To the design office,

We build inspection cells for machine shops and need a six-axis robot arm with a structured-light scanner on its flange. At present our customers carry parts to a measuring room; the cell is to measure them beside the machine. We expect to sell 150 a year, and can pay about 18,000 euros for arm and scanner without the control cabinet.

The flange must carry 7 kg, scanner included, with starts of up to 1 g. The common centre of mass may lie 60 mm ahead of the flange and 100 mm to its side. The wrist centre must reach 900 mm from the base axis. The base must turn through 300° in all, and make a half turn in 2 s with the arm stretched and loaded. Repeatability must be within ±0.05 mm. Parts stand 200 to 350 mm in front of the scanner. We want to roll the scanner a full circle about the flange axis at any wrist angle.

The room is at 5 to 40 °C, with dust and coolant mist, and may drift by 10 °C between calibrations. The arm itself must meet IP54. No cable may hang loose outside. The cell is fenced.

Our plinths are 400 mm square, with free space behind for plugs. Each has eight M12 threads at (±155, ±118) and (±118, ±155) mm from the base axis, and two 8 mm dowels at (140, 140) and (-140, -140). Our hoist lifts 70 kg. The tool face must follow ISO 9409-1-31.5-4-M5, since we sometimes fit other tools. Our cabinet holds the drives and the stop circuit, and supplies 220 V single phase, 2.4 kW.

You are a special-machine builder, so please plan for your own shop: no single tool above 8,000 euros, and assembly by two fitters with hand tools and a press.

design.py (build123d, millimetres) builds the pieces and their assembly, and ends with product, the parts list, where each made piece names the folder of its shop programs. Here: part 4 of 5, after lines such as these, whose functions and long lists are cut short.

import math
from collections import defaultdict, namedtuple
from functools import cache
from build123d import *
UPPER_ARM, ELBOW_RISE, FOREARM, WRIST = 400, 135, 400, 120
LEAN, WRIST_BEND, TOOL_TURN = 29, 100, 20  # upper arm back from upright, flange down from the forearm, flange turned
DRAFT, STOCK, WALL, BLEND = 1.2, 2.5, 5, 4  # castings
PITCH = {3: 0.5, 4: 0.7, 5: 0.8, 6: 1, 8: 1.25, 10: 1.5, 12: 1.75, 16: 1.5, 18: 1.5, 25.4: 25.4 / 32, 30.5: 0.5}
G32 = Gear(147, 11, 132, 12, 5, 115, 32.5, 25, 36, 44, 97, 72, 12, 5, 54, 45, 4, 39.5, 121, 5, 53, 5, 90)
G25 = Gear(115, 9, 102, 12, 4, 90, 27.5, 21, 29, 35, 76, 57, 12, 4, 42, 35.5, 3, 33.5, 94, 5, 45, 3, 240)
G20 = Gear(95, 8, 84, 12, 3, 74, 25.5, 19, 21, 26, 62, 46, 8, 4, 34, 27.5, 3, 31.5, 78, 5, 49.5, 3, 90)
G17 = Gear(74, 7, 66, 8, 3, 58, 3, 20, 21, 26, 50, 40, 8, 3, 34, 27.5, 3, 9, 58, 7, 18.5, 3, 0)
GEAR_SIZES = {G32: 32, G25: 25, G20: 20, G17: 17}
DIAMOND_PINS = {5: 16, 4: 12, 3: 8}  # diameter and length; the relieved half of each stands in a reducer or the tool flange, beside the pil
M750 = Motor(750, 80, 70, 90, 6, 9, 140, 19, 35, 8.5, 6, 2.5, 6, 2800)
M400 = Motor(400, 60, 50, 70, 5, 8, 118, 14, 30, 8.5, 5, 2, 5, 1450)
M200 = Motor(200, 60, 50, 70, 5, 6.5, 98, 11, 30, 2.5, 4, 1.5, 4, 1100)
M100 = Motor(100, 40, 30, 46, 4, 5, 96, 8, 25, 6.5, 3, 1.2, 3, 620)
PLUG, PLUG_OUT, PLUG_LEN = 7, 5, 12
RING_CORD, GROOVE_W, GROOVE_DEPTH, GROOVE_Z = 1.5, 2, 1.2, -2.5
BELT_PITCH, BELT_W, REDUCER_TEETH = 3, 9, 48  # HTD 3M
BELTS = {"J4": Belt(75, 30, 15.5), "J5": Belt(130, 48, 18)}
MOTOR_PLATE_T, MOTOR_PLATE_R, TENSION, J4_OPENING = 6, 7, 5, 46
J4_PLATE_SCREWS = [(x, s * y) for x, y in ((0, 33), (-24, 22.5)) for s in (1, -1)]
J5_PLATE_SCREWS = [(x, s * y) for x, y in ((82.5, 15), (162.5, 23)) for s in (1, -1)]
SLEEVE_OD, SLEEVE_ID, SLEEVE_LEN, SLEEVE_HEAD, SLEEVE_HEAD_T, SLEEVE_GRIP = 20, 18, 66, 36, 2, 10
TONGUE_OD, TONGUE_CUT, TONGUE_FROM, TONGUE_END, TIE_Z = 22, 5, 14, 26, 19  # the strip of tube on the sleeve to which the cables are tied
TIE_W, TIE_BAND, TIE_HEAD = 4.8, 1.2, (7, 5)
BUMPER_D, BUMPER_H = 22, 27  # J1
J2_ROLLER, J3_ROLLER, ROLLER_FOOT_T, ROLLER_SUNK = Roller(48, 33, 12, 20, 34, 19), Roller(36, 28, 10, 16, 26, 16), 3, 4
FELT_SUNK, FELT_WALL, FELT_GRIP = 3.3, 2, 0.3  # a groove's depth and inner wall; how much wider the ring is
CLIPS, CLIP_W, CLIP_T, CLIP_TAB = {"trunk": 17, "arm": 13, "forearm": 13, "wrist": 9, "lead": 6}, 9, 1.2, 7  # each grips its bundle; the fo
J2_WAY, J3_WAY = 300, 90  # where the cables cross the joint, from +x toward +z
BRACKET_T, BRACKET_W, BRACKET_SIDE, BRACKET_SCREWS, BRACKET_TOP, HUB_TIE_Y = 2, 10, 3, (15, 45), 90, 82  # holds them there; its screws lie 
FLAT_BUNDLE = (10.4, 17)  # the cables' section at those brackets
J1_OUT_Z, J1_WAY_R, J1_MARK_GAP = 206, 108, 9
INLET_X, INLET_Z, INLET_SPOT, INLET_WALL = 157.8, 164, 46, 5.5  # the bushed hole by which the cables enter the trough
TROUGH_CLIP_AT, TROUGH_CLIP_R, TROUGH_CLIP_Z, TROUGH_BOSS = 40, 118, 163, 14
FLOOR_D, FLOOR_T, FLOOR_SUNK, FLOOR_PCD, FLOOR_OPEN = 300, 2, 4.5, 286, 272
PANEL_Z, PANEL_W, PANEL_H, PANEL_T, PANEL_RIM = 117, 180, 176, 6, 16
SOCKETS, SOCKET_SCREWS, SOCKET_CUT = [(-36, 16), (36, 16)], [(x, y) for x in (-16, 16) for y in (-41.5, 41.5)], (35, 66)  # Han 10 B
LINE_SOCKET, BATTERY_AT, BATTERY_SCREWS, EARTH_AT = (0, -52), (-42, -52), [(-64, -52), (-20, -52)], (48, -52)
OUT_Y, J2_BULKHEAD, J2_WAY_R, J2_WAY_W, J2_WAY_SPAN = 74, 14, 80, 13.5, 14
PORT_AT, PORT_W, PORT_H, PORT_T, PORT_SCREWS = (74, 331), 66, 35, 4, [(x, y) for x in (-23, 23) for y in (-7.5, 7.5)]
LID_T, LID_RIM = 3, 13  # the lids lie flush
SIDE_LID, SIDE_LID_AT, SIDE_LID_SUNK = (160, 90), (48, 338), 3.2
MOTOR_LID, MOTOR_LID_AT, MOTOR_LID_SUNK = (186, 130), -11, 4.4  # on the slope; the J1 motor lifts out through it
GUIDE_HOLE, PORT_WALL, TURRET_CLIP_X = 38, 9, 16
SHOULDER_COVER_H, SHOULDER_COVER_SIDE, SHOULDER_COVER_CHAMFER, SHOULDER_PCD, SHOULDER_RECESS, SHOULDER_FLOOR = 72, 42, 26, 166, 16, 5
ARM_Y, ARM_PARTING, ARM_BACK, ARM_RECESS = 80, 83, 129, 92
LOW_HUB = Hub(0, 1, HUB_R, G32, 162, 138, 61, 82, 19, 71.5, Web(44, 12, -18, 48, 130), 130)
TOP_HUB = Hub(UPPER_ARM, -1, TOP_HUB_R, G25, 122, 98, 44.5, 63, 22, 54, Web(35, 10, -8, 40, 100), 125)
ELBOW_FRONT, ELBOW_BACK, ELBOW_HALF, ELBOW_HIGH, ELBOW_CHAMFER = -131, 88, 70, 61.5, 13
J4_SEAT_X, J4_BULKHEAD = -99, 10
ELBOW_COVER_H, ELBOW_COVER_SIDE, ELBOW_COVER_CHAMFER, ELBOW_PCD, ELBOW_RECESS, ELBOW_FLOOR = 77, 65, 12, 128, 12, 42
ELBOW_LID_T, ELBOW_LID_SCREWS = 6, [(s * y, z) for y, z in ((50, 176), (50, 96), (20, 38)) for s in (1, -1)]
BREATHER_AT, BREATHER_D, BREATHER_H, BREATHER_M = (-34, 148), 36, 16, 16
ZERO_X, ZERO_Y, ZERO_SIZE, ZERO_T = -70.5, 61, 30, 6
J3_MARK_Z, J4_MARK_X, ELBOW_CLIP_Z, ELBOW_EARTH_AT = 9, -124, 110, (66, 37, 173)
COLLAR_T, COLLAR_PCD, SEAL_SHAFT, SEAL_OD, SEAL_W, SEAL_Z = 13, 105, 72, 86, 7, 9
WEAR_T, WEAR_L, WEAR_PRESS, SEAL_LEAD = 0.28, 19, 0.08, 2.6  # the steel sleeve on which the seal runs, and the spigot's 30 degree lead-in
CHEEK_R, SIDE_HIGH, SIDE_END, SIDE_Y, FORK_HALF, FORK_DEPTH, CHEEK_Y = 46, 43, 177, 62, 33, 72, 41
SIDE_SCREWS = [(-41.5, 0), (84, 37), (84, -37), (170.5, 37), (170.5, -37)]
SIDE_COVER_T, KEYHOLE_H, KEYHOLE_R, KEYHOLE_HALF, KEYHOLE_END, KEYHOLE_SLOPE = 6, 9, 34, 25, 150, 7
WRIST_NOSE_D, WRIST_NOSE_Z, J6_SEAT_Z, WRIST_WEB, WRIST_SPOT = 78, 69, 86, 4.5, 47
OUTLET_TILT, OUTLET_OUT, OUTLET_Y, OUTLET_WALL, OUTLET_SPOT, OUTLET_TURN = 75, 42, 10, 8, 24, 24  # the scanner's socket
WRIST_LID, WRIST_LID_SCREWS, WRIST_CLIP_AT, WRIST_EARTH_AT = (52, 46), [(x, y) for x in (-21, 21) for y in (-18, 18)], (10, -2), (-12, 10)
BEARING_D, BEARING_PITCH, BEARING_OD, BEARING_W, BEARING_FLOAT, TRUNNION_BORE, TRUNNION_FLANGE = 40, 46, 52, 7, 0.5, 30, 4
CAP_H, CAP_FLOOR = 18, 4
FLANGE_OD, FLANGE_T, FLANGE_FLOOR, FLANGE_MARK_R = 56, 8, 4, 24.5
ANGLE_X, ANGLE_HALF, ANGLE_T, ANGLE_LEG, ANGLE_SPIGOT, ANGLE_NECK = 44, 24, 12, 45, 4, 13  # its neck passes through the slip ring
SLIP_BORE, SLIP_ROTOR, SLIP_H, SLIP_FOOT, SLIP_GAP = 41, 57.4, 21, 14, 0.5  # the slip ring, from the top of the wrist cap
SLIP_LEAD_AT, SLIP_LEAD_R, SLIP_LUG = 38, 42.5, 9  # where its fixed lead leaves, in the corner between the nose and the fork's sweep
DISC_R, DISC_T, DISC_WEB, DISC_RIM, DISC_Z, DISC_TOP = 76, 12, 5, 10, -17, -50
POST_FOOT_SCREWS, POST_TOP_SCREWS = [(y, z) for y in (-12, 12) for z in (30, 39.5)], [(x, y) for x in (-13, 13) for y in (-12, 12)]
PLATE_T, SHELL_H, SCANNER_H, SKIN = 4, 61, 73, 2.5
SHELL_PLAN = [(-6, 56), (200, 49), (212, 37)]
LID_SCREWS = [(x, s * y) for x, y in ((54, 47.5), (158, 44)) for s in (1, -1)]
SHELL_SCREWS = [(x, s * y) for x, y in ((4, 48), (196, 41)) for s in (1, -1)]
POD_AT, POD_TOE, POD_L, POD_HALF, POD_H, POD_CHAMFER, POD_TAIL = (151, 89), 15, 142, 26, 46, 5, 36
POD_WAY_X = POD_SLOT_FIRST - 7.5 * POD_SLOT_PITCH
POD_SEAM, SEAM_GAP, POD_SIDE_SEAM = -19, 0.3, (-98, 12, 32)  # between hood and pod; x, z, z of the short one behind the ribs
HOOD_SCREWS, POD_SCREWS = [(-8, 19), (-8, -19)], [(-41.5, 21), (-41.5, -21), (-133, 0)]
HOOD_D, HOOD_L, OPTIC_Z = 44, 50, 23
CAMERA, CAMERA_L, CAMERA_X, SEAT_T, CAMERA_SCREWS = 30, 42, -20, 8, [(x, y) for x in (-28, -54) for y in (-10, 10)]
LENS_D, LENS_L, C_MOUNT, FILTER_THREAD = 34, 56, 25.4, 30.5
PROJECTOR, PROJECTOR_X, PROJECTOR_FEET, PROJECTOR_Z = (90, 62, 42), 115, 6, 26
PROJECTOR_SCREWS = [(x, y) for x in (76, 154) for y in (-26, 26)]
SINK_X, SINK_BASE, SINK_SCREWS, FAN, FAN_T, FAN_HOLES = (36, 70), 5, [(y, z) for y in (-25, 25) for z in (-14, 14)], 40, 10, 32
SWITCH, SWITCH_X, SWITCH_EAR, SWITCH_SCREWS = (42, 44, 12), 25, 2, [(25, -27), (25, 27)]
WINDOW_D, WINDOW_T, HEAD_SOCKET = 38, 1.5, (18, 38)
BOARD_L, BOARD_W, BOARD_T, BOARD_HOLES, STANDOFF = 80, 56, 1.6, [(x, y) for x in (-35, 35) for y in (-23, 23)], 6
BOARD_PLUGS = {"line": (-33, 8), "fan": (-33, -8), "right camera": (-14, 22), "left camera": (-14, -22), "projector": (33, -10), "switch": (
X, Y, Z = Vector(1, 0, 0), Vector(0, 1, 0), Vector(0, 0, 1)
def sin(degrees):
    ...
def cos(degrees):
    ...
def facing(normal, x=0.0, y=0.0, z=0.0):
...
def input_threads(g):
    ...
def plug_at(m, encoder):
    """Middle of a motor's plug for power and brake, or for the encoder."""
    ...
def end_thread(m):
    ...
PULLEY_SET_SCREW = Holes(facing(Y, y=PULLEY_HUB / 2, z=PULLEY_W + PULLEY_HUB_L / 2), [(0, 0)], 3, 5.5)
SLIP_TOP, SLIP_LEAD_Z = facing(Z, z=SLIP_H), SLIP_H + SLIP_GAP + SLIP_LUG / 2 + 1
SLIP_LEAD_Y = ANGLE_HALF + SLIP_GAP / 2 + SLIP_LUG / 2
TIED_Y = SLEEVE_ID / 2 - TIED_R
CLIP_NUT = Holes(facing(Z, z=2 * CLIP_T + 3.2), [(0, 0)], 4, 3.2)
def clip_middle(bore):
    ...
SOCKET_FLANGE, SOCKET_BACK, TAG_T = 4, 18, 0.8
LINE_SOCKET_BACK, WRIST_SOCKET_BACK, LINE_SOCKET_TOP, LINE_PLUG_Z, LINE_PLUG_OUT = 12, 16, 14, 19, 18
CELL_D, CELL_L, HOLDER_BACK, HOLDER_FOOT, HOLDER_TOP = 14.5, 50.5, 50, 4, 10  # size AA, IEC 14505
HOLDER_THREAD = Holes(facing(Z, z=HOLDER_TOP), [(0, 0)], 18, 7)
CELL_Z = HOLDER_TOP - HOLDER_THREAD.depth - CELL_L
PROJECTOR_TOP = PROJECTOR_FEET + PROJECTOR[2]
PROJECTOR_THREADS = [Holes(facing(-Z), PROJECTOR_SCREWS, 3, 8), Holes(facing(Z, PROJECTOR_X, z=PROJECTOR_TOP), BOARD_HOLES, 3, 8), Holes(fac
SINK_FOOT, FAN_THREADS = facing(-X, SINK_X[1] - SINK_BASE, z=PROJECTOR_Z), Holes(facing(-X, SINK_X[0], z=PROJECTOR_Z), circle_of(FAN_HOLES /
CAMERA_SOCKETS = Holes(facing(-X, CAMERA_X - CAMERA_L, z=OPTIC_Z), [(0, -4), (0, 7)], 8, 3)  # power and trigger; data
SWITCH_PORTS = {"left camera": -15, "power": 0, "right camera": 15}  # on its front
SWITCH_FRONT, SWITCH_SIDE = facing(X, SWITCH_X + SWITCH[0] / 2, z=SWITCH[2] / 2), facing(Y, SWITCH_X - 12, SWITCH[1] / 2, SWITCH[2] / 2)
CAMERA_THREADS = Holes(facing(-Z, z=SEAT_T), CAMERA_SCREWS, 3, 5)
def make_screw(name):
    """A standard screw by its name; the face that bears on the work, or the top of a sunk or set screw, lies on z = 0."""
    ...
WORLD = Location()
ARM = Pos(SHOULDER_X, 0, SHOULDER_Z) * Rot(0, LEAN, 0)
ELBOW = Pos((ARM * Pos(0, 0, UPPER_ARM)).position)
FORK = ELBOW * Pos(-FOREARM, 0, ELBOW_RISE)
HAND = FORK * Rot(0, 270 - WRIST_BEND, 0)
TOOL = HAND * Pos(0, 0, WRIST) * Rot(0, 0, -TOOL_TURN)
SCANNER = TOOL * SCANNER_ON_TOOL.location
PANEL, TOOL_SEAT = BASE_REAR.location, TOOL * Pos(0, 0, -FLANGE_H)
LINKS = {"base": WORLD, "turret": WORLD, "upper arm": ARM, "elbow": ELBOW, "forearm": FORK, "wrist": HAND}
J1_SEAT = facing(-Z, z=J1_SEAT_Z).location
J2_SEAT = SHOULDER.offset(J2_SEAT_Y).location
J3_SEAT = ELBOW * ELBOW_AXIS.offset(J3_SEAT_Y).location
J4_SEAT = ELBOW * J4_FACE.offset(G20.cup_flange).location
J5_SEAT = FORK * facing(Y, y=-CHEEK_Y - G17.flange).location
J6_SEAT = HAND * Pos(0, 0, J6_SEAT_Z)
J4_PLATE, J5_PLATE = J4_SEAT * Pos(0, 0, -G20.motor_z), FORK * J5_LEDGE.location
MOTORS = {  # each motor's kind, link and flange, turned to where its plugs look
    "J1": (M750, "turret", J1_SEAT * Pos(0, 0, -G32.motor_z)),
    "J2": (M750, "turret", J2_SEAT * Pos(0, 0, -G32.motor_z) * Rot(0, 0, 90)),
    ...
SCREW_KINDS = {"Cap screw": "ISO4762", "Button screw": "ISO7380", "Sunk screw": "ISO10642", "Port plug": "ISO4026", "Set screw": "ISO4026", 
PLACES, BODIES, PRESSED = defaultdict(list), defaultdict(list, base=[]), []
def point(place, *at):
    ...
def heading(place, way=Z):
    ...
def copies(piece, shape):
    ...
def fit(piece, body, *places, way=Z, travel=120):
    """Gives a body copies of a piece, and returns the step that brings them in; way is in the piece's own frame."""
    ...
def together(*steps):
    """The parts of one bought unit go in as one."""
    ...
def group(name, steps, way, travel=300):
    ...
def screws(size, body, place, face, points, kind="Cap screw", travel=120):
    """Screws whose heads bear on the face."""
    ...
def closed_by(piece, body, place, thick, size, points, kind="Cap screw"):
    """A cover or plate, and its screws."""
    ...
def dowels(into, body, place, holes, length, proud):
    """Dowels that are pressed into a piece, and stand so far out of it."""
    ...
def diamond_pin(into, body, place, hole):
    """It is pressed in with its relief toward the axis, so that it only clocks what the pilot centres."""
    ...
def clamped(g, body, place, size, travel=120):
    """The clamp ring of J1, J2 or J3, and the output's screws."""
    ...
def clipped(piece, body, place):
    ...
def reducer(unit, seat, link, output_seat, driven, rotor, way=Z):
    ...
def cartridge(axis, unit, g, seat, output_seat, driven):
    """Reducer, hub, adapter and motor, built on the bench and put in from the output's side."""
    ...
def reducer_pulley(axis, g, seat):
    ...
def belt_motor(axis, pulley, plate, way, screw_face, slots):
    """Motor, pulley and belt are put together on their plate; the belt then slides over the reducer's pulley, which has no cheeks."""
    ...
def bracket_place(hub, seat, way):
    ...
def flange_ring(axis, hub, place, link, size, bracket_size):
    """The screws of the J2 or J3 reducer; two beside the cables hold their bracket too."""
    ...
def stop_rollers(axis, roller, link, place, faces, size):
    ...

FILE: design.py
def earthed(body, place, tags=2):
    """An earth screw of its own: toothed washer on the bare metal, then the tags of the wire that comes and the one that goes on."""
    return [
        fit("Toothed washer", body, place, travel=160),
        *[fit("Earth tag", body, place * Pos(0, 0, (k + 1) * TAG_T), travel=160) for k in range(tags)],
        screws("M4x8", body, place, facing(Z, z=(tags + 1) * TAG_T), [(0, 0)], travel=160),
    ]


def on_hole(place, holes):
    return place * holes.face.location * Pos(*holes.points[0])


def hub_clip(hub):
    return ARM * facing(-Y, clip_reach(CLIPS["arm"]), ARM_BACK - WALL, hub.z + hub.toward * hub.clip).location


def hub_tie(hub, bracket):
    return bracket * Pos(hub.lane, BRACKET_SIDE, HUB_TIE_Y - flange_y(hub))


def hub_closed(hub, link, bracket, cover):
    """The cables are tied to their bracket; their clip is pushed in under the arm's outer wall, and screwed from outside."""
    clip_hole = hub_holes(hub)[2]
    return [
        {"put": fit("Hub tie", link, hub_tie(hub, bracket))["put"], "in_place": "tied"},
        {"put": fit("Arm clip", "upper arm", hub_clip(hub))["put"], "path": [heading(ARM, way) for way in (Y * -5, Z * -hub.toward * hub.clip, Y * 80)]},
        screws("M4x12", "upper arm", ARM, clip_hole.face, clip_hole.points, "Button screw"),
        *closed_by(cover, "upper arm", ARM * hub_outside(hub).offset(-LID_T).location, LID_T, "M3x8", hub_holes(hub)[1].points, "Button screw"),
    ]


def pod_fitted(side, pod):
    """The lens is focused and locked while it stands free of the pod; then its hood goes on."""
    place, under = SCANNER * pod_place(side), facing(-Z, z=-PLATE_T)
    lens = place * facing(X, CAMERA_X, z=OPTIC_Z).location
    return [
        fit("Camera seat", "tool", place),
        fit("Camera", "tool", place),
        screws("M3x16", "tool", place, under, CAMERA_SCREWS),
        fit("Lens", "tool", lens),
        fit("Filter", "tool", lens * Pos(0, 0, LENS_L)),
        fit(pod, "tool", place),
        screws("2.9x13", "tool", place, under, POD_SCREWS, "Tapping screw"),
        {"put": fit("Lens hood", "tool", place)["put"], "path": [heading(place, X * (CAMERA_X + LENS_L - POD_SEAM)), heading(place, Z * 80)]},
        screws("2.9x13", "tool", place, under, HOOD_SCREWS, "Tapping screw"),
    ]


FLOOR, BOARD = BASE_UNDER.offset(-FLOOR_SUNK).location, SCANNER * Pos(PROJECTOR_X, 0, PROJECTOR_TOP + STANDOFF)
UNDER_PLATE, PANEL_BACK = facing(-Z, z=-PLATE_T), PANEL * facing(-Z).location
EARTH, HOLDER = PANEL_BACK * Pos(EARTH_AT[0], -EARTH_AT[1]), PANEL * Pos(*BATTERY_AT, PANEL_T)
J2_BRACKET, J3_BRACKET = bracket_place(LOW_HUB, J2_SEAT, J2_WAY), bracket_place(TOP_HUB, J3_SEAT, J3_WAY)
SLIP_RING = J6_SEAT * Pos(0, 0, G17.flange + CAP_H)
SLIP_TURNING = SLIP_RING * Rot(0, 0, -TOOL_TURN)
BEARING, HATCH_LID, SLEEVE_PLACE = HAND * WRIST_IDLE.offset(-BEARING_W).location, HAND * HATCH_FACE.location, FORK * facing(-X, SLEEVE_BORE.face.origin.X + SLEEVE_HEAD_T).location
SWITCH_PLACE = SCANNER * INLET_ROOF.location
OUTLET, HEAD_INLET = HAND * OUTLET_FACE.location * Rot(0, 0, 180 - OUTLET_TURN), SCANNER * facing(-Z, *HEAD_SOCKET, -PLATE_T).location * Rot(0, 0, 15)  # each turned to where its plug looks

# Each cable clip's screw
TROUGH_CLIP = TROUGH_PAD.location * Rot(0, 0, TROUGH_CLIP_AT + 180)
TURRET_CLIP = facing(Y, PORT_AT[0] + TURRET_CLIP_X, PORT_FACE.origin.Y + PORT_WALL, PORT_AT[1]).location * Rot(0, 0, 180)
ELBOW_CLIP = ELBOW * facing(-Y, ELBOW_CLIP_HOLE.face.origin.X, ELBOW_HALF - WALL + 0.5, ELBOW_CLIP_Z).location
FOREARM_CLIP = FORK * FOREARM_CLIP_HOLE.face.location * Rot(0, 0, 90)
WRIST_CLIP = HATCH_LID * facing(-Z, *WRIST_CLIP_AT).location
LEAD_CLIP = on_hole(HAND, LEAD_CLIP_HOLE) * Rot(0, 0, -100)
POST = SCANNER * Pos(POST_X, 0, -PLATE_T)
POST_CLIP = on_hole(POST, POST_CLIP_HOLE)

# Each link's earth screw
EARTHS = {
    "base": on_hole(WORLD, BASE_EARTH_HOLE),
    "turret": facing(Y, PORT_AT[0] - TURRET_CLIP_X, PORT_FACE.origin.Y + PORT_WALL, PORT_AT[1]).location,
    "upper arm": on_hole(ARM, ARM_EARTH_HOLE),
    "elbow": on_hole(ELBOW, ELBOW_EARTH_HOLE),
    "forearm": on_hole(FORK, FOREARM_EARTH_HOLE),
    "wrist": on_hole(HAND, WRIST_EARTH_HOLE),
}


def scanner_steps():
    return [
        fit("Mount post", "tool", POST),
        dowels("Mount post", "tool", POST, POST_DOWELS[0], 12, PLATE_T),
        fit("Optical plate", "tool", SCANNER * Pos(0, 0, -PLATE_T)),
        screws("M5x12", "tool", SCANNER * Pos(POST_X, 0), facing(Z), POST_TOP_SCREWS),
        fit("Scanner socket", "tool", HEAD_INLET),
        fit("Panel nut", "tool", SCANNER * Pos(*HEAD_SOCKET)),
        fit("Projector", "tool", SCANNER),
        screws("M3x10", "tool", SCANNER, UNDER_PLATE, PROJECTOR_SCREWS),
        fit("Heat sink", "tool", SCANNER),
        screws("M3x10", "tool", SCANNER, SINK_FOOT, SINK_SCREWS),
        *closed_by("Fan", "tool", SCANNER * FAN_THREADS.face.location, FAN_T, "M3x16", FAN_THREADS.points),
        fit("Standoff", "tool", *[BOARD * Pos(*p, -STANDOFF) for p in BOARD_HOLES]),
        *closed_by("Trigger board", "tool", BOARD, BOARD_T, "M3x6", BOARD_HOLES),
        fit("Scanner shell", "tool", SCANNER),
        screws("2.9x13", "tool", SCANNER, UNDER_PLATE, SHELL_SCREWS, "Tapping screw"),
        *closed_by("Network switch", "tool", SWITCH_PLACE, SWITCH_EAR, "2.9x9.5", SWITCH_SCREWS, "Tapping screw"),
        fit("Window", "tool", SCANNER * facing(X, SHELL_PLAN[-1][0] - WINDOW_T, z=PROJECTOR_Z).location),
        *pod_fitted(1, "Right pod"),
        *pod_fitted(-1, "Left pod"),
        *closed_by("Scanner lid", "tool", SCANNER * Pos(0, 0, SHELL_H), LID_SCREW_Z, "2.9x9.5", LID_SCREWS, "Tapping screw"),
    ]

def assembly_order():
    turret = [
        fit("Turret", "turret", WORLD),
        fit("Guide bush", "turret", GUIDE_BORE.face.location),
        dowels("Turret", "turret", WORLD, J1_DOWEL, 24, G32.cup_flange + G32.flange),
        *cartridge("J1", "J1", G32, J1_SEAT, J1_SEAT, "base"),
        screws("M5x25", "turret", J1_SEAT, facing(Z, z=G32.flange), J1_HOLES.points),
        dowels("Turret", "turret", WORLD, J2_DOWEL, 24, G32.cup_flange + G32.flange),
        *cartridge("J2", "J2", G32, J2_SEAT, ARM * facing(Y, y=J2_SEAT_Y).location, "upper arm"),
        *flange_ring("J2", LOW_HUB, J2_BRACKET, "turret", "M5x25", "M5x30"),
        fit("J2 dust seal", "turret", J2_MOUTH.offset(-FELT_SUNK).location),
        *stop_rollers("J2", J2_ROLLER, "turret", WORLD, J2_STOP_SEATS, "M12x55"),
    ]
    upper_arm = [fit("Upper arm", "upper arm", ARM), *[diamond_pin("Upper arm", "upper arm", ARM, hub_holes(hub)[3]) for hub in (LOW_HUB, TOP_HUB)]]
    j4_reducer = [
        reducer("J4", J4_SEAT, "elbow", J4_SEAT * Rot(0, 0, -90), "forearm", "J4 input"),
        *reducer_pulley("J4", G20, J4_SEAT),
        fit("Adapter 20", "elbow", J4_SEAT, way=-Z),
    ]
    collar = ELBOW * ELBOW_NOSE.location
    elbow = [
        fit("Elbow housing", "elbow", ELBOW),
        dowels("Elbow housing", "elbow", ELBOW, J3_DOWEL, 20, G25.cup_flange + G25.flange),
        *cartridge("J3", "J3", G25, J3_SEAT, ARM * facing(Y, y=J3_SEAT_Y, z=UPPER_ARM).location, "upper arm"),
        *flange_ring("J3", TOP_HUB, J3_BRACKET, "elbow", "M4x25", "M4x25"),
        fit("J3 dust seal", "elbow", ELBOW * J3_MOUTH.offset(-FELT_SUNK).location),
        *stop_rollers("J3", J3_ROLLER, "elbow", ELBOW, J3_STOP_SEATS, "M10x45"),
        dowels("Elbow housing", "elbow", ELBOW, J4_DOWEL, 24, 24 - J4_BULKHEAD),
        *group("J4 reducer", j4_reducer, heading(J4_SEAT)),
        screws("M3x20", "elbow", J4_SEAT, facing(Z, z=G20.flange), J4_HOLES.points),
        *belt_motor("J4", "Motor pulley", J4_PLATE, X, facing(-Z), J4_PLATE_SCREWS),
        *group("collar", [fit("Collar", "elbow", collar), fit("Shaft seal", "elbow", collar * facing(-Z, z=SEAL_Z).location)], -X),
        screws("M3x16", "elbow", collar, COLLAR_TOP.offset(-COLLAR_DRILLED[1].depth), COLLAR_HOLES.points),
        *closed_by("Zero plate", "elbow", ELBOW * ZERO_FACE.location, ZERO_T, "M3x10", ZERO_HOLES.points, "Sunk screw"),
    ]
    forearm = [
        fit("Forearm", "forearm", FORK),
        fit("Cable sleeve", "forearm", SLEEVE_PLACE, way=-Z),
        fit("Wear sleeve", "forearm", FORK * NECK_SHOULDER.location),
        diamond_pin("Forearm", "forearm", FORK, NECK_DOWEL),
        diamond_pin("Forearm", "forearm", FORK, J5_DOWEL),
    ]
    wrist = [
        fit("Wrist body", "wrist", HAND),
        diamond_pin("Wrist body", "wrist", HAND, J5_OUT_DOWEL),
        dowels("Wrist body", "wrist", HAND, J6_DOWEL, 24, G17.cup_flange + G17.flange + CAP_FLOOR),
        fit("Wrist socket", "wrist", OUTLET),
    ]
    wrist_lid = [
        fit("Wrist lid", "wrist", HATCH_LID),
        fit("Wrist clip", "wrist", WRIST_CLIP),
        screws("M4x10", "wrist", HATCH_LID, facing(Z, z=LID_T), [WRIST_CLIP_AT], "Button screw"),
    ]
    flange = [fit("Tool flange", "tool", TOOL_SEAT), diamond_pin("Tool flange", "tool", TOOL_SEAT, FLANGE_DOWEL)]
    panel = [
        fit("Connector plate", "base", PANEL),
        *[fit(socket, "base", PANEL * Pos(*p, PANEL_T)) for socket, p in zip(("Socket", "Encoder socket"), SOCKETS)],
        screws("M4x10", "base", PANEL, PANEL_FRONT.offset(SOCKET_FLANGE), SOCKET_HOLES),
        fit("Line socket", "base", PANEL * Pos(*LINE_SOCKET, PANEL_T)),
        fit("Panel nut", "base", PANEL_BACK * Pos(LINE_SOCKET[0], -LINE_SOCKET[1])),
        *closed_by("Battery holder", "base", HOLDER, HOLDER_FOOT, "M4x10", [(x - BATTERY_AT[0], 0) for x, _ in BATTERY_SCREWS]),
        *earthed("base", EARTH, 1),
    ]
    mount = [
        fit("Mount angle", "tool", TOOL),
        diamond_pin("Mount angle", "tool", TOOL, ANGLE_PIN),
        dowels("Mount angle", "tool", TOOL, ANGLE_DOWELS, 20, DISC_WEB + 8),
    ]
    trunnion, elbow_lid = FORK * facing(-Y, y=CHEEK_Y).location, ELBOW * ELBOW_REAR.location
    into_fork = [heading(HATCH_LID, Z * 14), heading(HATCH_LID, X * -120)]
    return [
        fit("Base", "base", WORLD),
        *closed_by("Bumper", "base", STOP_PAD.location, BUMPER_H, "M10x45", [(0, 0)]),
        fit("Guide bush", "base", INLET_FACE.location),
        *clipped("Cable clip", "base", TROUGH_CLIP),
        diamond_pin("Base", "base", WORLD, J1_OUT_DOWEL),
        fit("J1 dust seal", "base", BASE_TOP.offset(-FELT_SUNK).location),
        *group("turret", turret, Z),
        *clamped(G32, "base", BASE_BOSS_UNDER.location, "M5x25", 220),
        *group("upper arm", upper_arm, Y),
        *clamped(G32, "upper arm", ARM * hub_recess(LOW_HUB).location, "M5x30"),
        *group("elbow", elbow, -Y),
        *clamped(G25, "upper arm", ARM * hub_recess(TOP_HUB).location, "M4x30"),
        *group("forearm", forearm, -X),
        screws("M4x20", "forearm", FORK, NECK_INSIDE, NECK_HOLES.points, travel=340),
        {"put": fit("Cable tie", "forearm", SLEEVE_PLACE * Pos(0, 0, TIE_Z))["put"], "in_place": "tied"},
        fit("End bush", "forearm", SLEEVE_PLACE * facing(-Z, z=-SLEEVE_LEN).location, travel=160),
        fit("Fork cap", "forearm", FORK * FORK_CAP.location, travel=140),
        *group("wrist", wrist, heading(HAND)),
        reducer("J5", J5_SEAT, "forearm", HAND * facing(Y, y=-CHEEK_Y - G17.flange).location, "wrist", "J5 input", -Z),
        screws("M3x12", "forearm", J5_SEAT, facing(-Z), J6_HOLES.points),
        screws("M3x10", "wrist", HAND, WRIST_INSIDE, J5_OUT_HOLES.points),
        together(fit("Bearing outer ring", "wrist", BEARING), fit("Bearing inner ring", "forearm", BEARING)),
        fit("Trunnion", "forearm", trunnion, way=-Z),
        screws("M3x10", "forearm", trunnion, TRUNNION_DRILLED[0].face, TRUNNION_DRILLED[0].points),
        *reducer_pulley("J5", G17, J5_SEAT),
        *belt_motor("J5", "J5 motor pulley", J5_PLATE, -Y, facing(Z, z=MOTOR_PLATE_T), J5_PLATE_SCREWS),
        *cartridge("J6", "Wrist", G17, J6_SEAT, TOOL_SEAT * Pos(0, 0, -G17.out_z), "tool"),
        *closed_by("Wrist cap", "wrist", J6_SEAT * Pos(0, 0, G17.flange), CAP_FLOOR, "M3x25", J6_HOLES.points),
        *group("tool flange", flange, heading(TOOL)),
        screws("M3x10", "tool", TOOL_SEAT, facing(Z, z=FLANGE_FLOOR), J5_OUT_HOLES.points),
        *[{"put": step["put"], "path": [heading(HATCH_LID, Z * 24), into_fork[1]]} for step in earthed("wrist", EARTHS["wrist"], 1)],
        {"group": "wrist lid", "steps": wrist_lid},
        {"put": ["@wrist lid"], "path": into_fork},
        {"put": screws("M3x8", "wrist", HATCH_LID, facing(Z, z=LID_T), WRIST_LID_SCREWS, "Sunk screw")["put"], "path": into_fork},  # J5 is swung straight to drive them
        *closed_by("Floor plate", "base", FLOOR, FLOOR_T, "M4x8", FLOOR_HOLES.points, "Button screw"),
        *earthed("base", EARTHS["base"]),
        *group("connector plate", panel, X),
        screws("M4x12", "base", PANEL, PANEL_FRONT, PANEL_SCREWS),
        fit("Battery", "base", HOLDER * Pos(0, 0, CELL_Z)),
        fit("Battery cap", "base", HOLDER * Pos(0, 0, HOLDER_TOP)),
        {"put": fit("Cable clip", "turret", TURRET_CLIP)["put"], "path": [(0, 20, 0), (-20, 0, 0), (0, 140, 0)]},
        screws("M4x10", "turret", TURRET_CLIP, facing(Z, z=2 * CLIP_T), [(0, 0)], travel=160),
        *earthed("turret", EARTHS["turret"]),
        *closed_by("Turret lid", "turret", SIDE_LID_SEAT.location, LID_T, "M3x8", lid_screws(SIDE_LID), "Sunk screw"),
        *closed_by("Motor lid", "turret", MOTOR_LID_SEAT.location, LID_T, "M3x8", lid_screws(MOTOR_LID), "Sunk screw"),
        *closed_by("Port plate", "turret", PORT_FACE.location, PORT_T, "M4x10", PORT_SCREWS),
        *closed_by("Shoulder cover", "turret", SHOULDER_RIM.location, SHOULDER_FLOOR, "M5x16", SHOULDER_HOLES.points),
        *earthed("upper arm", EARTHS["upper arm"]),
        *hub_closed(LOW_HUB, "turret", J2_BRACKET, "Lower hub cover"),
        *hub_closed(TOP_HUB, "elbow", J3_BRACKET, "Upper hub cover"),
        {"put": fit("Arm clip", "elbow", ELBOW_CLIP)["put"], "path": [(0, -6, 0), (0, 0, 25), (0, -29, 0), (130, 0, 0)]},
        screws("M4x12", "elbow", ELBOW, ELBOW_CLIP_HOLE.face, [(0, 0)], "Button screw"),
        *earthed("elbow", EARTHS["elbow"]),
        *closed_by("Elbow cover", "elbow", ELBOW * ELBOW_RIM.location, ELBOW_FLOOR, "M4x50", ELBOW_COVER_HOLES.points),
        *closed_by("Elbow lid", "elbow", elbow_lid, ELBOW_LID_T, "M4x12", ELBOW_LID_SCREWS),
        fit("Breather", "elbow", elbow_lid * Pos(*BREATHER_AT, ELBOW_LID_T)),
        screws("M10x10", "elbow", ELBOW, SERVICE_PORTS.face, SERVICE_PORTS.points, "Port plug"),
        *clipped("Forearm clip", "forearm", FOREARM_CLIP),
        *earthed("forearm", EARTHS["forearm"]),
        *[step for side in (DRIVE_SIDE, CABLE_SIDE) for step in closed_by("Forearm cover", "forearm", FORK * side.location, SIDE_COVER_T - SIDE_COVER_DRILLED[1].depth, "M3x10", SIDE_SCREWS)],
        together(fit("Slip ring stator", "wrist", SLIP_RING), fit("Slip ring rotor", "tool", SLIP_TURNING)),
        screws("M3x20", "wrist", SLIP_RING, facing(Z, z=SLIP_FOOT), SLIP_HOLES.points),
        fit("Line plug", "wrist", OUTLET),
        *clipped("Lead clip", "wrist", LEAD_CLIP),
        *group("mount", mount, heading(TOOL)),
        screws("M5x30", "tool", TOOL, ANGLE_UNDER.offset(-ANGLE_RECESSES.depth), TOOL_HOLES.points),
        fit("Mount disc", "tool", TOOL * facing(X, ANGLE_X, z=DISC_Z).location),
        *group("scanner", scanner_steps(), heading(TOOL, X)),
        screws("M5x25", "tool", TOOL, facing(-X, ANGLE_X - ANGLE_T), [(y, -z) for y, z in POST_FOOT_SCREWS]),
        fit("Line plug", "tool", HEAD_INLET, travel=20),
        *clipped("Lead clip", "tool", POST_CLIP),
    ]


def made(material, finish, *names):
    return {name: {"folder": name.lower().replace(" ", "_"), "material": material, "finish": finish} for name in names}


def bought(name, material, finish, grams, *tapped, **more):
    return {"bought": name, "material": material, "finish": finish, "grams": grams, **({"threads": threads(*tapped)} if tapped else {}), **more}


def male(d, pitch, start, end):
    return [{"male": True, "d": d, "pitch": pitch, "from": (0, 0, start), "to": (0, 0, end)}]


def reducer_pieces(unit, g, kind, grams):
    name = f"strain wave reducer with crossed roller bearing, hollow shaft, size {GEAR_SIZES[g]}, {kind}"
    return {
        f"{unit} circular spline": bought(name, "steel", "steel", grams[0]),
        f"{unit} flexspline": bought(name, "steel", "steel", grams[1], output_threads(g)),
        f"{unit} wave generator": bought(name, "steel", "steel", grams[2], input_threads(g)),
    }


def motor_pieces(m):
    name = f"AC servo motor 220 V {m.watts} W, 3000 rpm (6000 at most), frame {m.frame}, with thermal protector, 24 V spring brake and 17-bit absolute encoder, which also reports the protector"
    return {
        f"{m.watts} W stator": bought(name, "steel", "black paint", round(0.5 * m.grams)),
        f"{m.watts} W brake": bought(name, "steel", "dark grey paint", round(0.22 * m.grams)),
        f"{m.watts} W encoder": bought(name, "PC", "black plastic", round(0.06 * m.grams)),
        f"{m.watts} W rotor": bought(name, "steel", "steel", round(0.22 * m.grams), end_thread(m)),
    }


def piece_list():
    yellow, grey, bearing = "#e6c000 paint", "#5c5c60 paint", "sealed deep groove ball bearing 61808-2RS, 40 x 52 x 7"
    hybrid, holder = "M16 hybrid (8 contacts for gigabit Ethernet, 4 of 5 A for 24 V and RS-485) keyed", "panel holder for one AA size, with screw cap, diode and fuse"
    slip_ring = f"through-bore slip ring {SLIP_BORE} x {WRIST_NOSE_D} x {SLIP_H} with its own bearing, gold on gold, IP54: gigabit Ethernet and 4 ways of 2 A"
    return {
        **made("aluminium A356", yellow, "Base", "Turret", "Shoulder cover", "Upper arm", "Elbow housing", "Elbow cover", "Forearm", "Forearm cover", "Wrist body"),
        **made("aluminium 5052-H32", yellow, "Turret lid", "Motor lid", "Port plate", "Elbow lid", "Wrist lid", "Zero plate"),
        **made("aluminium 5052-H32", "aluminium", "Floor plate", "Connector plate", "Camera seat"),
        **made("aluminium 6061-T6", yellow, "Collar", "Wrist cap"),
        **made("aluminium 6061-T6", "aluminium", "Adapter 32", "Adapter 25", "Adapter 20", "Adapter 17", "Trunnion", "Cable sleeve"),
        **made("felt", "dark grey felt", "J1 dust seal", "J2 dust seal", "J3 dust seal"),
        **made("PA12", yellow, "Lower hub cover", "Upper hub cover"),
        **made("aluminium 6061-T6", grey, "Mount angle", "Mount disc", "Mount post"),
        **made("mild steel S235", "zinc steel", "J4 motor plate", "J5 motor plate", "J2 cable bracket", "J3 cable bracket"),
        **made("steel C45", "blackened steel", "Input hub 32", "Input hub 25", "Input hub 17", "Tool flange", "Clamp ring 32", "Clamp ring 25"),
        **made("stainless steel 430", grey, "Optical plate"),
        **made("PA12", grey, "Scanner shell", "Scanner lid", "Right pod", "Left pod", "Lens hood"),
        **made("FR4", "green plastic", "Trigger board"),
        **reducer_pieces("J1", G32, "80:1, sealed and greased, tilting moment 580 N m", (3060, 950, 280)),
        **reducer_pieces("J2", G32, "120:1, high torque, with its own lip seals, oil-filled for 6000 rpm", (3060, 950, 280)),
        **reducer_pieces("J3", G25, "100:1, high torque, with its own lip seals, oil-filled for 6000 rpm", (1550, 480, 135)),
        **reducer_pieces("J4", G20, "50:1, sealed and greased for life", (990, 295, 80)),
        **reducer_pieces("J5", G17, "flat type, 100:1, 27 N m on average and 37 at peak, greased for life", (225, 175, 52)),
        **reducer_pieces("Wrist", G17, "flat type, 50:1, 18 N m on average and 23 at peak, greased for life", (225, 175, 52)),
        **{name: piece for m in (M750, M400, M200, M100) for name, piece in motor_pieces(m).items()},
        **{name: bought(f"timing pulley HTD 3M, {BELTS[axis].motor_teeth} teeth, flanged, bore 11 with keyway and set screw", "aluminium", "aluminium", grams, PULLEY_SET_SCREW) for name, axis, grams in (("Motor pulley", "J4", 23), ("J5 motor pulley", "J5", 58))},
        "Reducer pulley": bought(f"timing pulley HTD 3M, {REDUCER_TEETH} teeth, without flanges, bored and drilled by its maker", "aluminium", "aluminium", 25),
        **{f"{axis} belt": bought(f"timing belt HTD {BELTS[axis].teeth * BELT_PITCH}-3M-{BELT_W}", "rubber CR", "black rubber", grams) for axis, grams in (("J4", 5), ("J5", 9))},
        "Bearing outer ring": bought(bearing, "steel", "steel", 18),
        "Bearing inner ring": bought(bearing, "steel", "steel", 15),
        "Shaft seal": bought("radial shaft seal 72 x 86 x 7 NBR, its lip packed with grease", "rubber NBR", "black rubber", 16),
        "Wear sleeve": bought(f"thin-walled wear sleeve for a {SEAL_SHAFT} shaft, {WEAR_L} wide, hard stainless steel, plunge-ground to Ra 0.4", "stainless steel", "steel", 10),
        "End bush": bought(f"push-on bell mouth for a {SLEEVE_OD} tube, PA6", "PA6", "black plastic", 1.7),
        **{f"O-ring {g.body}": {"bought": f"ORING {g.body}x{RING_CORD}"} for g in (G32, G25)},
        "Bumper": bought(f"polyurethane stop roller {BUMPER_D} x {BUMPER_H} on a steel sleeve", "steel", "black plastic", 29),
        **{f"{axis} stop roller": bought(f"polyurethane stop roller {r.d} x {r.high}, 90 Shore A, on a flanged steel sleeve for M{r.m}", "steel", "black plastic", grams) for axis, r, grams in (("J2", J2_ROLLER, 104), ("J3", J3_ROLLER, 54))},
        "Guide bush": bought("snap bush for a 38 hole, PA6", "PA6", "black plastic", 4),
        "Fork cap": bought("snap-in blanking plug for a 56 hole, PA6", "PA6", "black plastic", 6),
        "Breather": bought(f"pressure-equalising breather M{BREATHER_M} x 1.5 with domed cap", "PA6", yellow, 12, threads=male(BREATHER_M, PITCH[BREATHER_M], 0, -ELBOW_LID_T - 2)),
        **{name: bought(f"nylon cable tie {TIE_W} wide, drawn tight and trimmed", "PA6", "black plastic", 0.6) for name in ("Cable tie", "Hub tie")},
        **{name: bought(f"P-clip DIN 3016 {CLIPS[kind]} x {CLIP_W}, rubber-lined steel, M4", "steel", "zinc steel", grams) for name, kind, grams in (("Cable clip", "trunk", 7), ("Lead clip", "lead", 4))},
        "Forearm clip": bought(f"P-clip {CLIPS['forearm']} x {CLIP_W}, smooth nylon, M4", "PA6", "black plastic", 1),
        **{name: bought(f"P-clip {CLIPS[kind]} x {CLIP_W}, rubber-lined steel, with captive nut M4", "steel", "zinc steel", grams, CLIP_NUT) for name, kind, grams in (("Arm clip", "arm", 7), ("Wrist clip", "wrist", 6))},
        "Socket": bought("supply inlet from the cabinet: heavy-duty modular plug connector size 10 B, keyed, 250 V, 8 poles of 16 A and 34 of 10 A", "aluminium", "grey paint", 190),
        "Encoder socket": bought("supply inlet for the encoders: heavy-duty plug connector size 10 B, keyed, screened, 42 poles of 10 A", "aluminium", "grey paint", 190),
        "Line socket": bought(f"supply inlet for the scanner line: {hybrid} panel plug", "brass", "nickel", 25, threads=male(16, PITCH[16], 0, -LINE_SOCKET_BACK)),
        **{name: bought(f"{hybrid} panel socket{more}", "brass", "nickel", 25, threads=male(16, PITCH[16], 0, -LINE_SOCKET_BACK) + male(16, PITCH[16], LINE_SOCKET_TOP, 5))
           for name, more in (("Scanner socket", ""), ("Wrist socket", ", its potted leads leaving sideways"))},
        "Slip ring stator": bought(slip_ring, "aluminium", "black paint", 150),
        "Slip ring rotor": bought(slip_ring, "aluminium", "black paint", 65),
        "Line plug": bought(f"{hybrid} angled plug, moulded onto a lead of the slip ring", "PA6", "black plastic", 20, Holes(facing(-Z, z=6), [(0, 0)], 16, LINE_SOCKET_TOP - 6)),
        "Panel nut": bought("lock nut M16 x 1.5, 19 across flats", "brass", "nickel", 3.5, Holes(facing(Z, z=4), [(0, 0)], 16, 4)),
        "Battery": bought("lithium cell AA, 3.6 V 2.6 Ah, not rechargeable", "steel", "blue plastic", 17),
        "Battery holder": bought(holder, "ABS", "black plastic", 18, HOLDER_THREAD),
        "Battery cap": bought(holder, "ABS", "black plastic", 5, threads=male(HOLDER_THREAD.d, PITCH[HOLDER_THREAD.d], 0, -HOLDER_THREAD.depth)),
        "Earth tag": bought("ring terminal M4", "copper", "tin", 0.25),
        "Toothed washer": bought("toothed lock washer 4.3 x 8", "steel", "zinc steel", 0.2),
        "Washer M4": {"bought": "ISO7089 M4"},
        "Projector": bought("micromirror stripe projector, blue LED 460 nm, 24 V 18 W", "aluminium", "black paint", 380, *PROJECTOR_THREADS),
        "Heat sink": bought("finned heat sink 42 x 48 x 34 with flanged foot", "aluminium", "aluminium", 105, FAN_THREADS),
        "Network switch": bought("three-port gigabit Ethernet switch module, 24 V 2 W", "aluminium", "black paint", 35),
        "Fan": bought("fan 40 x 10, 24 V 1 W", "PBT-GF30", "black plastic", 14),
        "Camera": bought("CMOS camera 3 megapixel, C-mount, gigabit Ethernet, 24 V 3 W", "aluminium", "black paint", 70, CAMERA_THREADS, Holes(facing(X, CAMERA_X, z=OPTIC_Z), [(0, 0)], C_MOUNT, 5)),
        "Lens": bought("lens 16 mm, C-mount", "aluminium", "black paint", 95, threads=male(C_MOUNT, PITCH[C_MOUNT], 0, -4) + threads(Holes(facing(Z, z=LENS_L), [(0, 0)], FILTER_THREAD, 3.5))),
        "Filter": bought("bandpass filter 460 nm, M30.5 x 0.5", "glass", "#1c2c50 glass", 9, threads=male(FILTER_THREAD, PITCH[FILTER_THREAD], 0, -2.5)),
        "Window": bought("coated glass window 38 x 1.5", "glass", "clear", 4),
        "Standoff": bought("hexagon standoff M3 x 6, male and female", "brass", "nickel", 1.5, threads=male(3, PITCH[3], 0, -6) + threads(Holes(facing(Z, z=STANDOFF), [(0, 0)], 3, 5))),
        **{f"Dowel {size}": {"bought": f"ISO2338 {size}"} for size in ("3x24", "4x12", "4x20", "5x24")},
        **{f"Diamond pin {d}": bought(f"diamond locating pin {d} x {DIAMOND_PINS[d]}, hardened and ground, with press shank", "steel", "steel", grams) for d, grams in ((3, 0.4), (4, 1), (5, 2))},
        **{name: {"bought": standard(name), "finish": "blackened steel"} for name in PLACES if name.rpartition(" ")[0] in SCREW_KINDS},
    }


def standard(name):
    kind, _, size = name.rpartition(" ")
    return f"{SCREW_KINDS[kind]} {size}"


def screw_copies(name):
    return copies(name, make_screw(standard(name)))


def hinge(name, on, moves, place, axis, *limits):
    return {"name": name, "type": "hinge", "on": on, "moves": moves, "at": point(place), "axis": tuple(axis), **({"range": limits} if limits else {})}


def geared(follower, axis, ratio, unit):
    return {"follows": follower, "drive": axis, "ratio": ratio, "between": [f"{unit} wave generator-1", f"{unit} flexspline-1"], "unit": True}


def drive(axis, copy, rated, peak, speed):
    watts = MOTORS[axis][0].watts
    return {"joint": axis, "by": [f"{watts} W stator-{copy}", f"{watts} W rotor-{copy}"], "rated": rated, "peak": peak, "speed": speed, "brake": True}

# ================================================================ Harness
# The cabinet holds the mains breaker, the six drives with their current limits, the fused 24 V supply and the two-channel stop circuit,
# which takes the drives' torque away and drops the brakes.
# Rail 220 V, 2.4 kW, by the power socket: drives J1 and J2 4.4 A (13 A peak) on its 16 A poles and 4 x 0.75 mm2; on its 10 A poles J3 2.8 A (8.5 A) on 4 x 0.5, J4 and J5 1.6 A (5 A) on 4 x 0.34 and J6 1 A (3 A) on 4 x 0.25.
# Rail 24 V, 2.2 A, by the power socket: each drive's brake output, on a pair in its motor's power cable.
# Rail 5 V, 0.9 A, by the encoder socket: each drive's encoder input, three pairs; one pair carries 3.6 V from the battery, through its diode and fuse.
# Rail 24 V, 1.3 A, on the 5 A contacts of the sockets at base, wrist and head, and through the slip ring: with RS-485 in the supply cable to the trigger board, whose fuse feeds projector, fan, switch and both cameras.
# Image data: a data lead from each camera to the switch, and from there four pairs of gigabit Ethernet through the slip ring and the data cable to the cabinet.
# Earth, by the power socket: each motor on its fourth core; the connector plate on a wire; and a chain of 1.5 mm2 wires from the base's earth screw to that of each link, up to the wrist.
# All are screened torsion cables of fine strands and thin-walled ETFE, greased and laid loose in a braided sleeve. A clip or tie grips them on each side of every joint.
# Each ends in a keyed plug or insert no more than 9 across, which passes every way singly; brackets and clips hold them only once the ties and screws are on.
POWER_D, ENCODER_D, DATA_D, SUPPLY_D, EARTH_D, SLIP_LEAD_D = {750: 5, 400: 4.2, 200: 3.8, 100: 3.4}, 3.4, 4, 3.2, 2.4, CLIPS["lead"]
LEADS = {  # those that run furthest come first
    "data": DATA_D, "supply": SUPPLY_D, "earth": EARTH_D,
    **{(axis, encoder): ENCODER_D if encoder else POWER_D[MOTORS[axis][0].watts] for axis in reversed(MOTORS) for encoder in (0, 1)},
}
LANES = {  # where each lies in a round bundle of so many
    5: [(1.5, -2), (2.5, 1.5), (0.1, 3.3), (-2.2, -1.8), (-2.3, 1.6)],
    7: [(1.3, -3), (-0.2, 0.3), (-1.9, -3.6), (-3.4, -1), (-2.7, 2.3), (3.4, 0.3), (1.1, 3.4)],
    11: [(3, -3.7), (1.5, -0.5), (-1, -2.2), (-3.6, -3.7), (-4, 3.2), (4.9, 0.6), (-1.1, 5), (-4.9, -0.3), (-1.5, 0.9), (2.6, 3.9), (-0.4, -5.1)],
    15: [(3.5, -5.5), (0.8, -3), (-2, -3.3), (-3.3, -5.9), (-5.7, 3.8), (6.6, 0.7), (-2.4, 2.8), (-6.6, 0.2), (-3.1, -0.6), (4.7, 4.3), (0, -6.8), (0.4, 6), (-5.3, -3.2), (1.5, 1), (6.2, -2.9)],
}
FLAT_LANES = [(4.2, -3.1), (1.5, -0.2), (-2.1, -2.1), (-4.8, -3.1), (-4.8, 3.2), (6.6, 0.1), (-0.2, 3.5), (-6.6, 0), (-2.3, 0.8), (3.6, 2.9), (0.5, -3.5)]
LOOP_LOW, LOOP_HIGH, LOOP_TURN = (138, 163), (100, 224), 112  # radius and height of the two legs of J1's rolling loop, and the angle at which it turns back
Station = namedtuple("Station", "body place lanes at ahead across", defaults=[None])  # across turns the bundle; without it, it runs on untwisted


def via(body, place, at, ahead):
    return [body, point(place, *at), heading(place, Vector(ahead).normalized())]


def way(body, place, *stops):
    return [via(body, place, *stop) for stop in stops]


def stations(body, place, lanes, *stops):
    return [Station(body, place, lanes, *stop) for stop in stops]


def clip_ends(kind, ahead):
    return [(clip_middle(CLIPS[kind]) + ahead * step, ahead) for step in (-CLIP_W / 2, CLIP_W / 2)]


def at_bracket(hub, *stops):
    """Stops beside a cable bracket, each by its radius and y, and its way outward and along y."""
    return [((r, BRACKET_SIDE - FLAT_BUNDLE[1] / 2, y - flange_y(hub)), (out, 0, along), Y * hub.toward) for r, y, out, along in stops]


def rolling_loop():
    """In the base's trough, J1 rolls the bundle from the lower leg into the upper; nothing slides over an edge."""
    low, high = (Vector(r, 0, z) for r, z in (LOOP_LOW, LOOP_HIGH))
    return [
        *[Station("base", Rot(0, 0, a), LANES[15], low, Y) for a in (80, LOOP_TURN)],
        Station("base", Rot(0, 0, LOOP_TURN + 17), LANES[15], (low + high) / 2, high - low),
        *[Station("turret", Rot(0, 0, a), LANES[15], high, -Y) for a in (LOOP_TURN, 80, 50, 20)],
    ]


def runs():
    """The bundle's way, from the sockets and from each link's earth screw to the next.
    J2 and J3 swing a loop under each hub cover, which bends at seven diameters of its thickest cable or more; J4 and J5 twist theirs by 350 degrees a metre at most."""
    tied = HUB_TIE_Y + TIE_W / 2
    return {
        "sockets": stations("base", WORLD, LANES[15], ((188, 0, 92), (-1, -0.5, -3), (0, 1, 0)), ((184, -44, 56), -Y), ((202, -76, 112), (1, 0, 4)), ((214, -54, 178), (0, 3, 1))),  # slack to draw the connector plate out
        "base": [
            *stations("base", WORLD, LANES[15], ((INLET_X + 2, -3.5, INLET_Z), (-5, 1, 0)), ((126, 28, 171), (-2, 4, 0.4))),
            *stations("base", TROUGH_CLIP, LANES[15], *clip_ends("trunk", -Y)),
            *rolling_loop(),
            Station("turret", WORLD, LANES[15], (J1_WAY_R, 0, TURRET_DECK + 2), (0, -1, 6)),
            *stations("turret", TURRET_CLIP, LANES[15], *clip_ends("trunk", Y)),
        ],
        "turret": [
            *stations("turret", WORLD, LANES[15][:13], ((70, -55.5, 374), -X), ((-55, -55.5, 362), (-8, 0, 1))),
            *stations("turret", J2_BRACKET, FLAT_LANES, *at_bracket(LOW_HUB, (J2_WAY_R, 10, 0, 1), (J2_WAY_R, 52, 0, 1), (LOW_HUB.lane, tied, -1, 20))),
            *stations("upper arm", ARM, LANES[11], ((55, 114, -29), (-5, 8, 2)), ((36, 131, -19), (-9, 4, 5)), ((-2, 127, 18), (-4, -3, 8)), ((-8, 113, 70), (1, 0, 11))),
            *stations("upper arm", hub_clip(LOW_HUB), LANES[11], *clip_ends("arm", Y)),
        ],
        "upper arm": [
            *stations("upper arm", hub_clip(TOP_HUB), LANES[11], *clip_ends("arm", Y)),
            *stations("upper arm", ARM, LANES[11], ((6, 111, 350), (1, 3, 11)), ((-4, 131, 399), (-4, 1, 8)), ((-27, 109, 438), (-3, -9, 4))),
            *stations("elbow", J3_BRACKET, FLAT_LANES, *at_bracket(TOP_HUB, (TOP_HUB.lane, tied, 1, -12), (62, 65.5, 1, -1), (76, 58, 8, -1))),
            *stations("elbow", ELBOW_CLIP, LANES[11], *clip_ends("arm", Y)),
        ],
        "elbow": [
            *stations("elbow", ELBOW, LANES[7], ((-6, 29, 166), (-1, -8, 6)), ((4, -28, 184), (5, -9, 0)), ((51, -58, 172), (8, 1, -5)), ((67, -43, 152), (1, 8, -6)), ((57, -18, 137), (-7, 7, -3)), ((0, 0, ELBOW_RISE), -X)),
            *stations("forearm", SLEEVE_PLACE, LANES[7], ((0, 0, -SLEEVE_LEN), Z, X), ((0, TIED_Y, TIE_Z), Z, -Y)),
            *stations("forearm", FORK, LANES[5], ((190, 14, 20), (-4, 1.2, 1.5)), ((J5_CENTRES, 34, 32.5), (-4, 1.2, 0))),
        ],
        "forearm": [
            *stations("forearm", FOREARM_CLIP, LANES[5], *clip_ends("forearm", Y)),
            Station("forearm", FORK, LANES[5], (20, 68, 4), (-9, 2, -1)),
            *stations("wrist", HAND, LANES[5], ((4, 44, 9), (-2, -10, 1)), ((-24, 17, -1), (-8, 1, -1))),
            *stations("wrist", WRIST_CLIP, LANES[5], *clip_ends("wrist", Y)),
        ],
    }


@cache
def trunk():
    """For each run, the point of every cable at each of its stations."""
    before, across, points = Z, X, defaultdict(list)
    for name, run in runs().items():
        for s in run:
            ahead = Vector(heading(s.place, Vector(s.ahead).normalized()))
            across = Vector(heading(s.place, Vector(s.across))) if s.across else across - (before + ahead) * across.dot(ahead) / (1 + before.dot(ahead))
            section = Plane(point(s.place, *s.at), ahead.cross(across).cross(ahead), ahead)
            before, across = ahead, section.x_dir
            points[name].append([via(s.body, section.location, (*lane, 0), Z) for lane in s.lanes])
    return points


def along_trunk(lead, *names):
    """A cable takes all stations that have a lane for it."""
    k = list(LEADS).index(lead)
    return [lanes[k] for name in names or trunk() for lanes in trunk()[name] if k < len(lanes)]


def branches():
    """From the trunk to each motor, for power and for encoder: the points between, and the side of the plug and the way in, as the motor lies."""
    return {
        "J1": [(way("turret", WORLD, ((88, -32, 368), (-3, 2, 0))), X, -X), (way("turret", WORLD, ((96, -20, 388), (-2, 3, 1))), X, -X)],
        "J2": [(way("turret", WORLD, ((-112, -72, 380), (-3, -2, 2))), -Y, (-1, 3, 0)), (way("turret", WORLD, ((-125, -92, 380), (-2, -3, 1))), -Y, (-1, 4, 0))],
        "J3": [(way("elbow", ELBOW, ((22, 57, 148), X), ((50, 50, 124), (1, -1, -3)), ((66, 12, 84), (0, -3, -4)), ((52, -22, 32), (-1, -3, -3))), X, (-1, 0, -1)),
               (way("elbow", ELBOW, ((26, 61, 152), X), ((54, 54, 128), (1, -1, -3)), ((70, 16, 88), (0, -3, -4)), ((56, -18, 36), (-1, -3, -3))), X, (-1, 0, -1))],
        "J4": [(way("elbow", ELBOW, ((17, 18, 125), (-2, -6, -7))), Y, -Y), (way("elbow", ELBOW, ((27, 51, 134), (8, -6, -3))), Y, -Y)],
        "J5": [([], X, -X), (way("forearm", FORK, ((182, 16, 2), (-2, 1, 0.3))), Z, -Z)],
        "J6": [(way("wrist", HAND, ((-39, -15, 0), (7, -6, 1)), ((-23, -13, 5), (5, 8, 3))), Y, -Y), (way("wrist", HAND, ((-30, -20, -7), (10, -1, -9))), Y, -Y)],
    }


def cable(d, finish, *through):
    return {"d": d, "finish": finish, "through": list(through)}


def motor_cable(axis, encoder):
    (m, link, flange), (between, face, ahead) = MOTORS[axis], branches()[axis][encoder]
    pin = via("base", PANEL, (SOCKETS[encoder][0], SOCKETS[encoder][1] + 9 * (int(axis[1]) - 3.5), PANEL_T - SOCKET_BACK), -Z)
    plug = via(link, flange, plug_at(m, encoder) + face * PLUG / 2, ahead)
    return cable(LEADS[axis, encoder], "green rubber" if encoder else "orange rubber", pin, *along_trunk((axis, encoder)), *between, plug)


def scanner_line():
    """Data and supply pass the wrist's clip with the J6 cables, and then lie still under its encoder; beyond the wrist's socket the slip ring takes up J6, between two clipped leads."""
    under = {"data": [((-31, -19, -10), (2, 0, -1)), ((-15, -10, -29), (5, 6, -6)), ((10, 6, -32), (8, 3, 3))], "supply": [((-33, -15, -22), (0, 3, -4)), ((7, 1, -32), (6, 0, -1))]}
    inside = [
        cable(LEADS[lead], finish, via("base", PANEL, (LINE_SOCKET[0] + aside, LINE_SOCKET[1], PANEL_T - LINE_SOCKET_BACK), -Z), *along_trunk(lead)[1:], *way("wrist", HAND, *under[lead]),
              via("wrist", HAND * OUTLET_FACE.location, (7.5, aside, 3.5 - WRIST_SOCKET_BACK), -X))
        for lead, finish, aside in (("data", "blue rubber", 2), ("supply", "black rubber", -2))
    ]
    plug = ((LINE_PLUG_OUT, 0, LINE_PLUG_Z), X)
    fixed = [via("wrist", OUTLET, *plug), *way("wrist", LEAD_CLIP, *clip_ends("lead", -Y)), via("wrist", SLIP_RING, (*polar(SLIP_LEAD_R, SLIP_LEAD_AT)[0], 1), Z)]
    turning = [via("tool", SLIP_TURNING, (SLIP_LUG, -SLIP_LEAD_Y, SLIP_LEAD_Z), X), via("tool", SCANNER, (86, 28, -114), (2, -1, 4)), *way("tool", POST_CLIP, *clip_ends("lead", -Y)), via("tool", HEAD_INLET, plug[0], -X)]
    return [*inside, *[cable(SLIP_LEAD_D, "black rubber", *lead) for lead in (fixed, turning)]]


def on_tag(link, tag, angle, leaving):
    """Where a wire leaves or meets a tag of an earth screw; the tag's barrel is turned to that angle, and bent up."""
    out = Vector(cos(angle), sin(angle))
    return via(link, EARTHS[link], out * 4 + Z * (tag + 1.5) * TAG_T, (out + Z * 0.6) * (1 if leaving else -1))


def earth_wires():
    """Each link's wire: the angle and the points at which it leaves that link's screw, and those at which it reaches the next."""
    chain = {
        "base": (180, [((180, 26, 158), (1, -2, 1))], [((80, -55, 360), -X)], -60),
        "turret": (-150, [((68, -43, 347), (10, 0, 1))], [((-14, 108, 156), -X), ((-26, 100, 120), -Z)], -90),
        "upper arm": (-70, [((-18, 100, 120), Z)], [((58, 15, 150), (5, -1, 9))], 180),
        "elbow": (-90, [((64, 44, 148), (-9, -1, -6))], [((90, 50, -3), (-5, 3, -8))], 30),
        "forearm": (-20, [((68, 51, -11), (8, 3, 4))], [((-39, -18, -22), (-3, 7, -7))], -110),
    }
    pin = [via("base", PANEL, (SOCKETS[0][0] + 10, y, PANEL_T - SOCKET_BACK), -Z) for y in (-10, 42)]
    wires = [
        [pin[0], via("base", PANEL, (2, -30, -36), (1, -0.5, 0)), via("base", PANEL, (EARTH_AT[0] - 4, EARTH_AT[1], -1.5 * TAG_T), (1, 0, 1))],
        [pin[1], *way("base", WORLD, ((205, 20, 130), (-1, 2, -1))), on_tag("base", 0, -90, False)],
    ]
    for (link, (leaves, first, last, meets)), following in zip(chain.items(), list(EARTHS)[1:]):
        wires.append([on_tag(link, 1, leaves, True), *way(link, LINKS[link], *first), *along_trunk("earth", link), *way(following, LINKS[following], *last), on_tag(following, 0, meets, False)])
    return [cable(EARTH_D, "green plastic", *wire) for wire in wires]


def on_board(plug, ahead, aside=0.0):
    x, y = BOARD_PLUGS[plug]
    return via("tool", BOARD, (x, y + aside, BOARD_T + 3), ahead)


def on_switch(port, ahead):
    return via("tool", SWITCH_PLACE * SWITCH_FRONT.location, (SWITCH_PORTS[port], 0, -3), ahead)


def to_camera(side, socket, in_duct, height):
    """Through the duct into a pod, and to one of the camera's two sockets."""
    pod, plug = SCANNER * pod_place(side), CAMERA_SOCKETS.face.from_local_coords((*CAMERA_SOCKETS.points[socket], -CAMERA_SOCKETS.depth))
    return [via("tool", SCANNER, *in_duct), via("tool", pod, (POD_WAY_X, -side * POD_HALF, height), (0, side, 0)), via("tool", pod, plug, X)]


def head_wiring():
    inlet = [via("tool", HEAD_INLET, (x, 0, -LINE_SOCKET_BACK), -Z) for x in (-2.5, 2.5)]
    cameras = ((1, "right camera"), (-1, "left camera"))
    return [
        cable(DATA_D, "black rubber", inlet[0], via("tool", SCANNER, (44, 32, 54), (3, -0.5, 2)), on_board("line", (4, 0, -1))),
        cable(DATA_D, "blue rubber", inlet[1], via("tool", SCANNER, (14, 42, 40), Z), via("tool", SWITCH_PLACE * SWITCH_SIDE.location, (0, 0, -3), -Z)),
        *[cable(DATA_D, "blue rubber", on_switch(name, Z), via("tool", SCANNER, (65, side * 36, 38), (2, side * 6, -8)), *to_camera(side, 1, ((68, side * 64, 17), (0, side * 8, -3)), 13)) for side, name in cameras],
        *[cable(3, "black rubber", on_board(name, (0, side, 0)), via("tool", SCANNER, (92, side * 39, 42), (-0.4, 0, -1)), *to_camera(side, 0, ((80, side * 58, 22), Y * side), 22)) for side, name in cameras],
        cable(3, "black rubber", on_board("switch", (0, -1, 1)), via("tool", SCANNER, (94, -32, 68), (-9, 2, -2)), on_switch("power", -Z)),
        cable(3, "black rubber", on_board("projector", X), via("tool", SCANNER, (173, -17, 48), (0, -2, -3)), via("tool", SCANNER, (PROJECTOR_X + PROJECTOR[0] / 2, -24, 38), -X)),
        *[cable(1.2, finish, on_board("fan", -X, aside), via("tool", SCANNER, (FAN_X + 14 + aside, -32, 36), (-1, 0, -2)), via("tool", SCANNER, (FAN_X + aside, -FAN / 2, 9), Y)) for finish, aside in (("red plastic", -1.25), ("black plastic", 1.25))],
    ]


def harness():
    battery = [via("base", HOLDER, (0, 0, -HOLDER_BACK), -Z), via("base", PANEL, (-8, -60, -56), (1, 0, 0.5)), via("base", PANEL, (SOCKETS[1][0] - 10, -10, PANEL_T - SOCKET_BACK), Z)]
    return [*[motor_cable(axis, encoder) for axis in MOTORS for encoder in (0, 1)], *scanner_line(), *head_wiring(), cable(2.5, "red plastic", *battery), *earth_wires()]


if __name__ == "__main__":
    order = assembly_order()
    assembly = Compound(children=[
        *copies("Base", make_base()),  # Base
        *copies("Turret", make_turret()),  # Turret
        *copies("Shoulder cover", make_shoulder_cover()),  # Shoulder cover
        *copies("Upper arm", make_upper_arm()),  # Upper arm
        *copies("Elbow housing", make_elbow_housing()),  # Elbow housing
        *copies("Elbow cover", make_elbow_cover()),  # Elbow cover
        *copies("Forearm", make_forearm()),  # Forearm
        *copies("Forearm cover", make_forearm_cover()),  # Forearm cover
        *copies("Wrist body", make_wrist_body()),  # Wrist body
        *copies("Turret lid", make_turret_lid()),  # Turret lid
        *copies("Motor lid", make_motor_lid()),  # Motor lid
        *copies("Port plate", make_port_plate()),  # Port plate
        *copies("Lower hub cover", make_lower_hub_cover()),  # Lower hub cover
        *copies("Upper hub cover", make_upper_hub_cover()),  # Upper hub cover
        *copies("Elbow lid", make_elbow_lid()),  # Elbow lid
        *copies("Wrist lid", make_wrist_lid()),  # Wrist lid
        *copies("Zero plate", make_zero_plate()),  # Zero plate
        *copies("Floor plate", make_floor_plate()),  # Floor plate
        *copies("Connector plate", make_connector_plate()),  # Connector plate
        *copies("Camera seat", make_camera_seat()),  # Camera seat
        *copies("Collar", make_collar()),  # Collar
        *copies("Wrist cap", make_wrist_cap()),  # Wrist cap
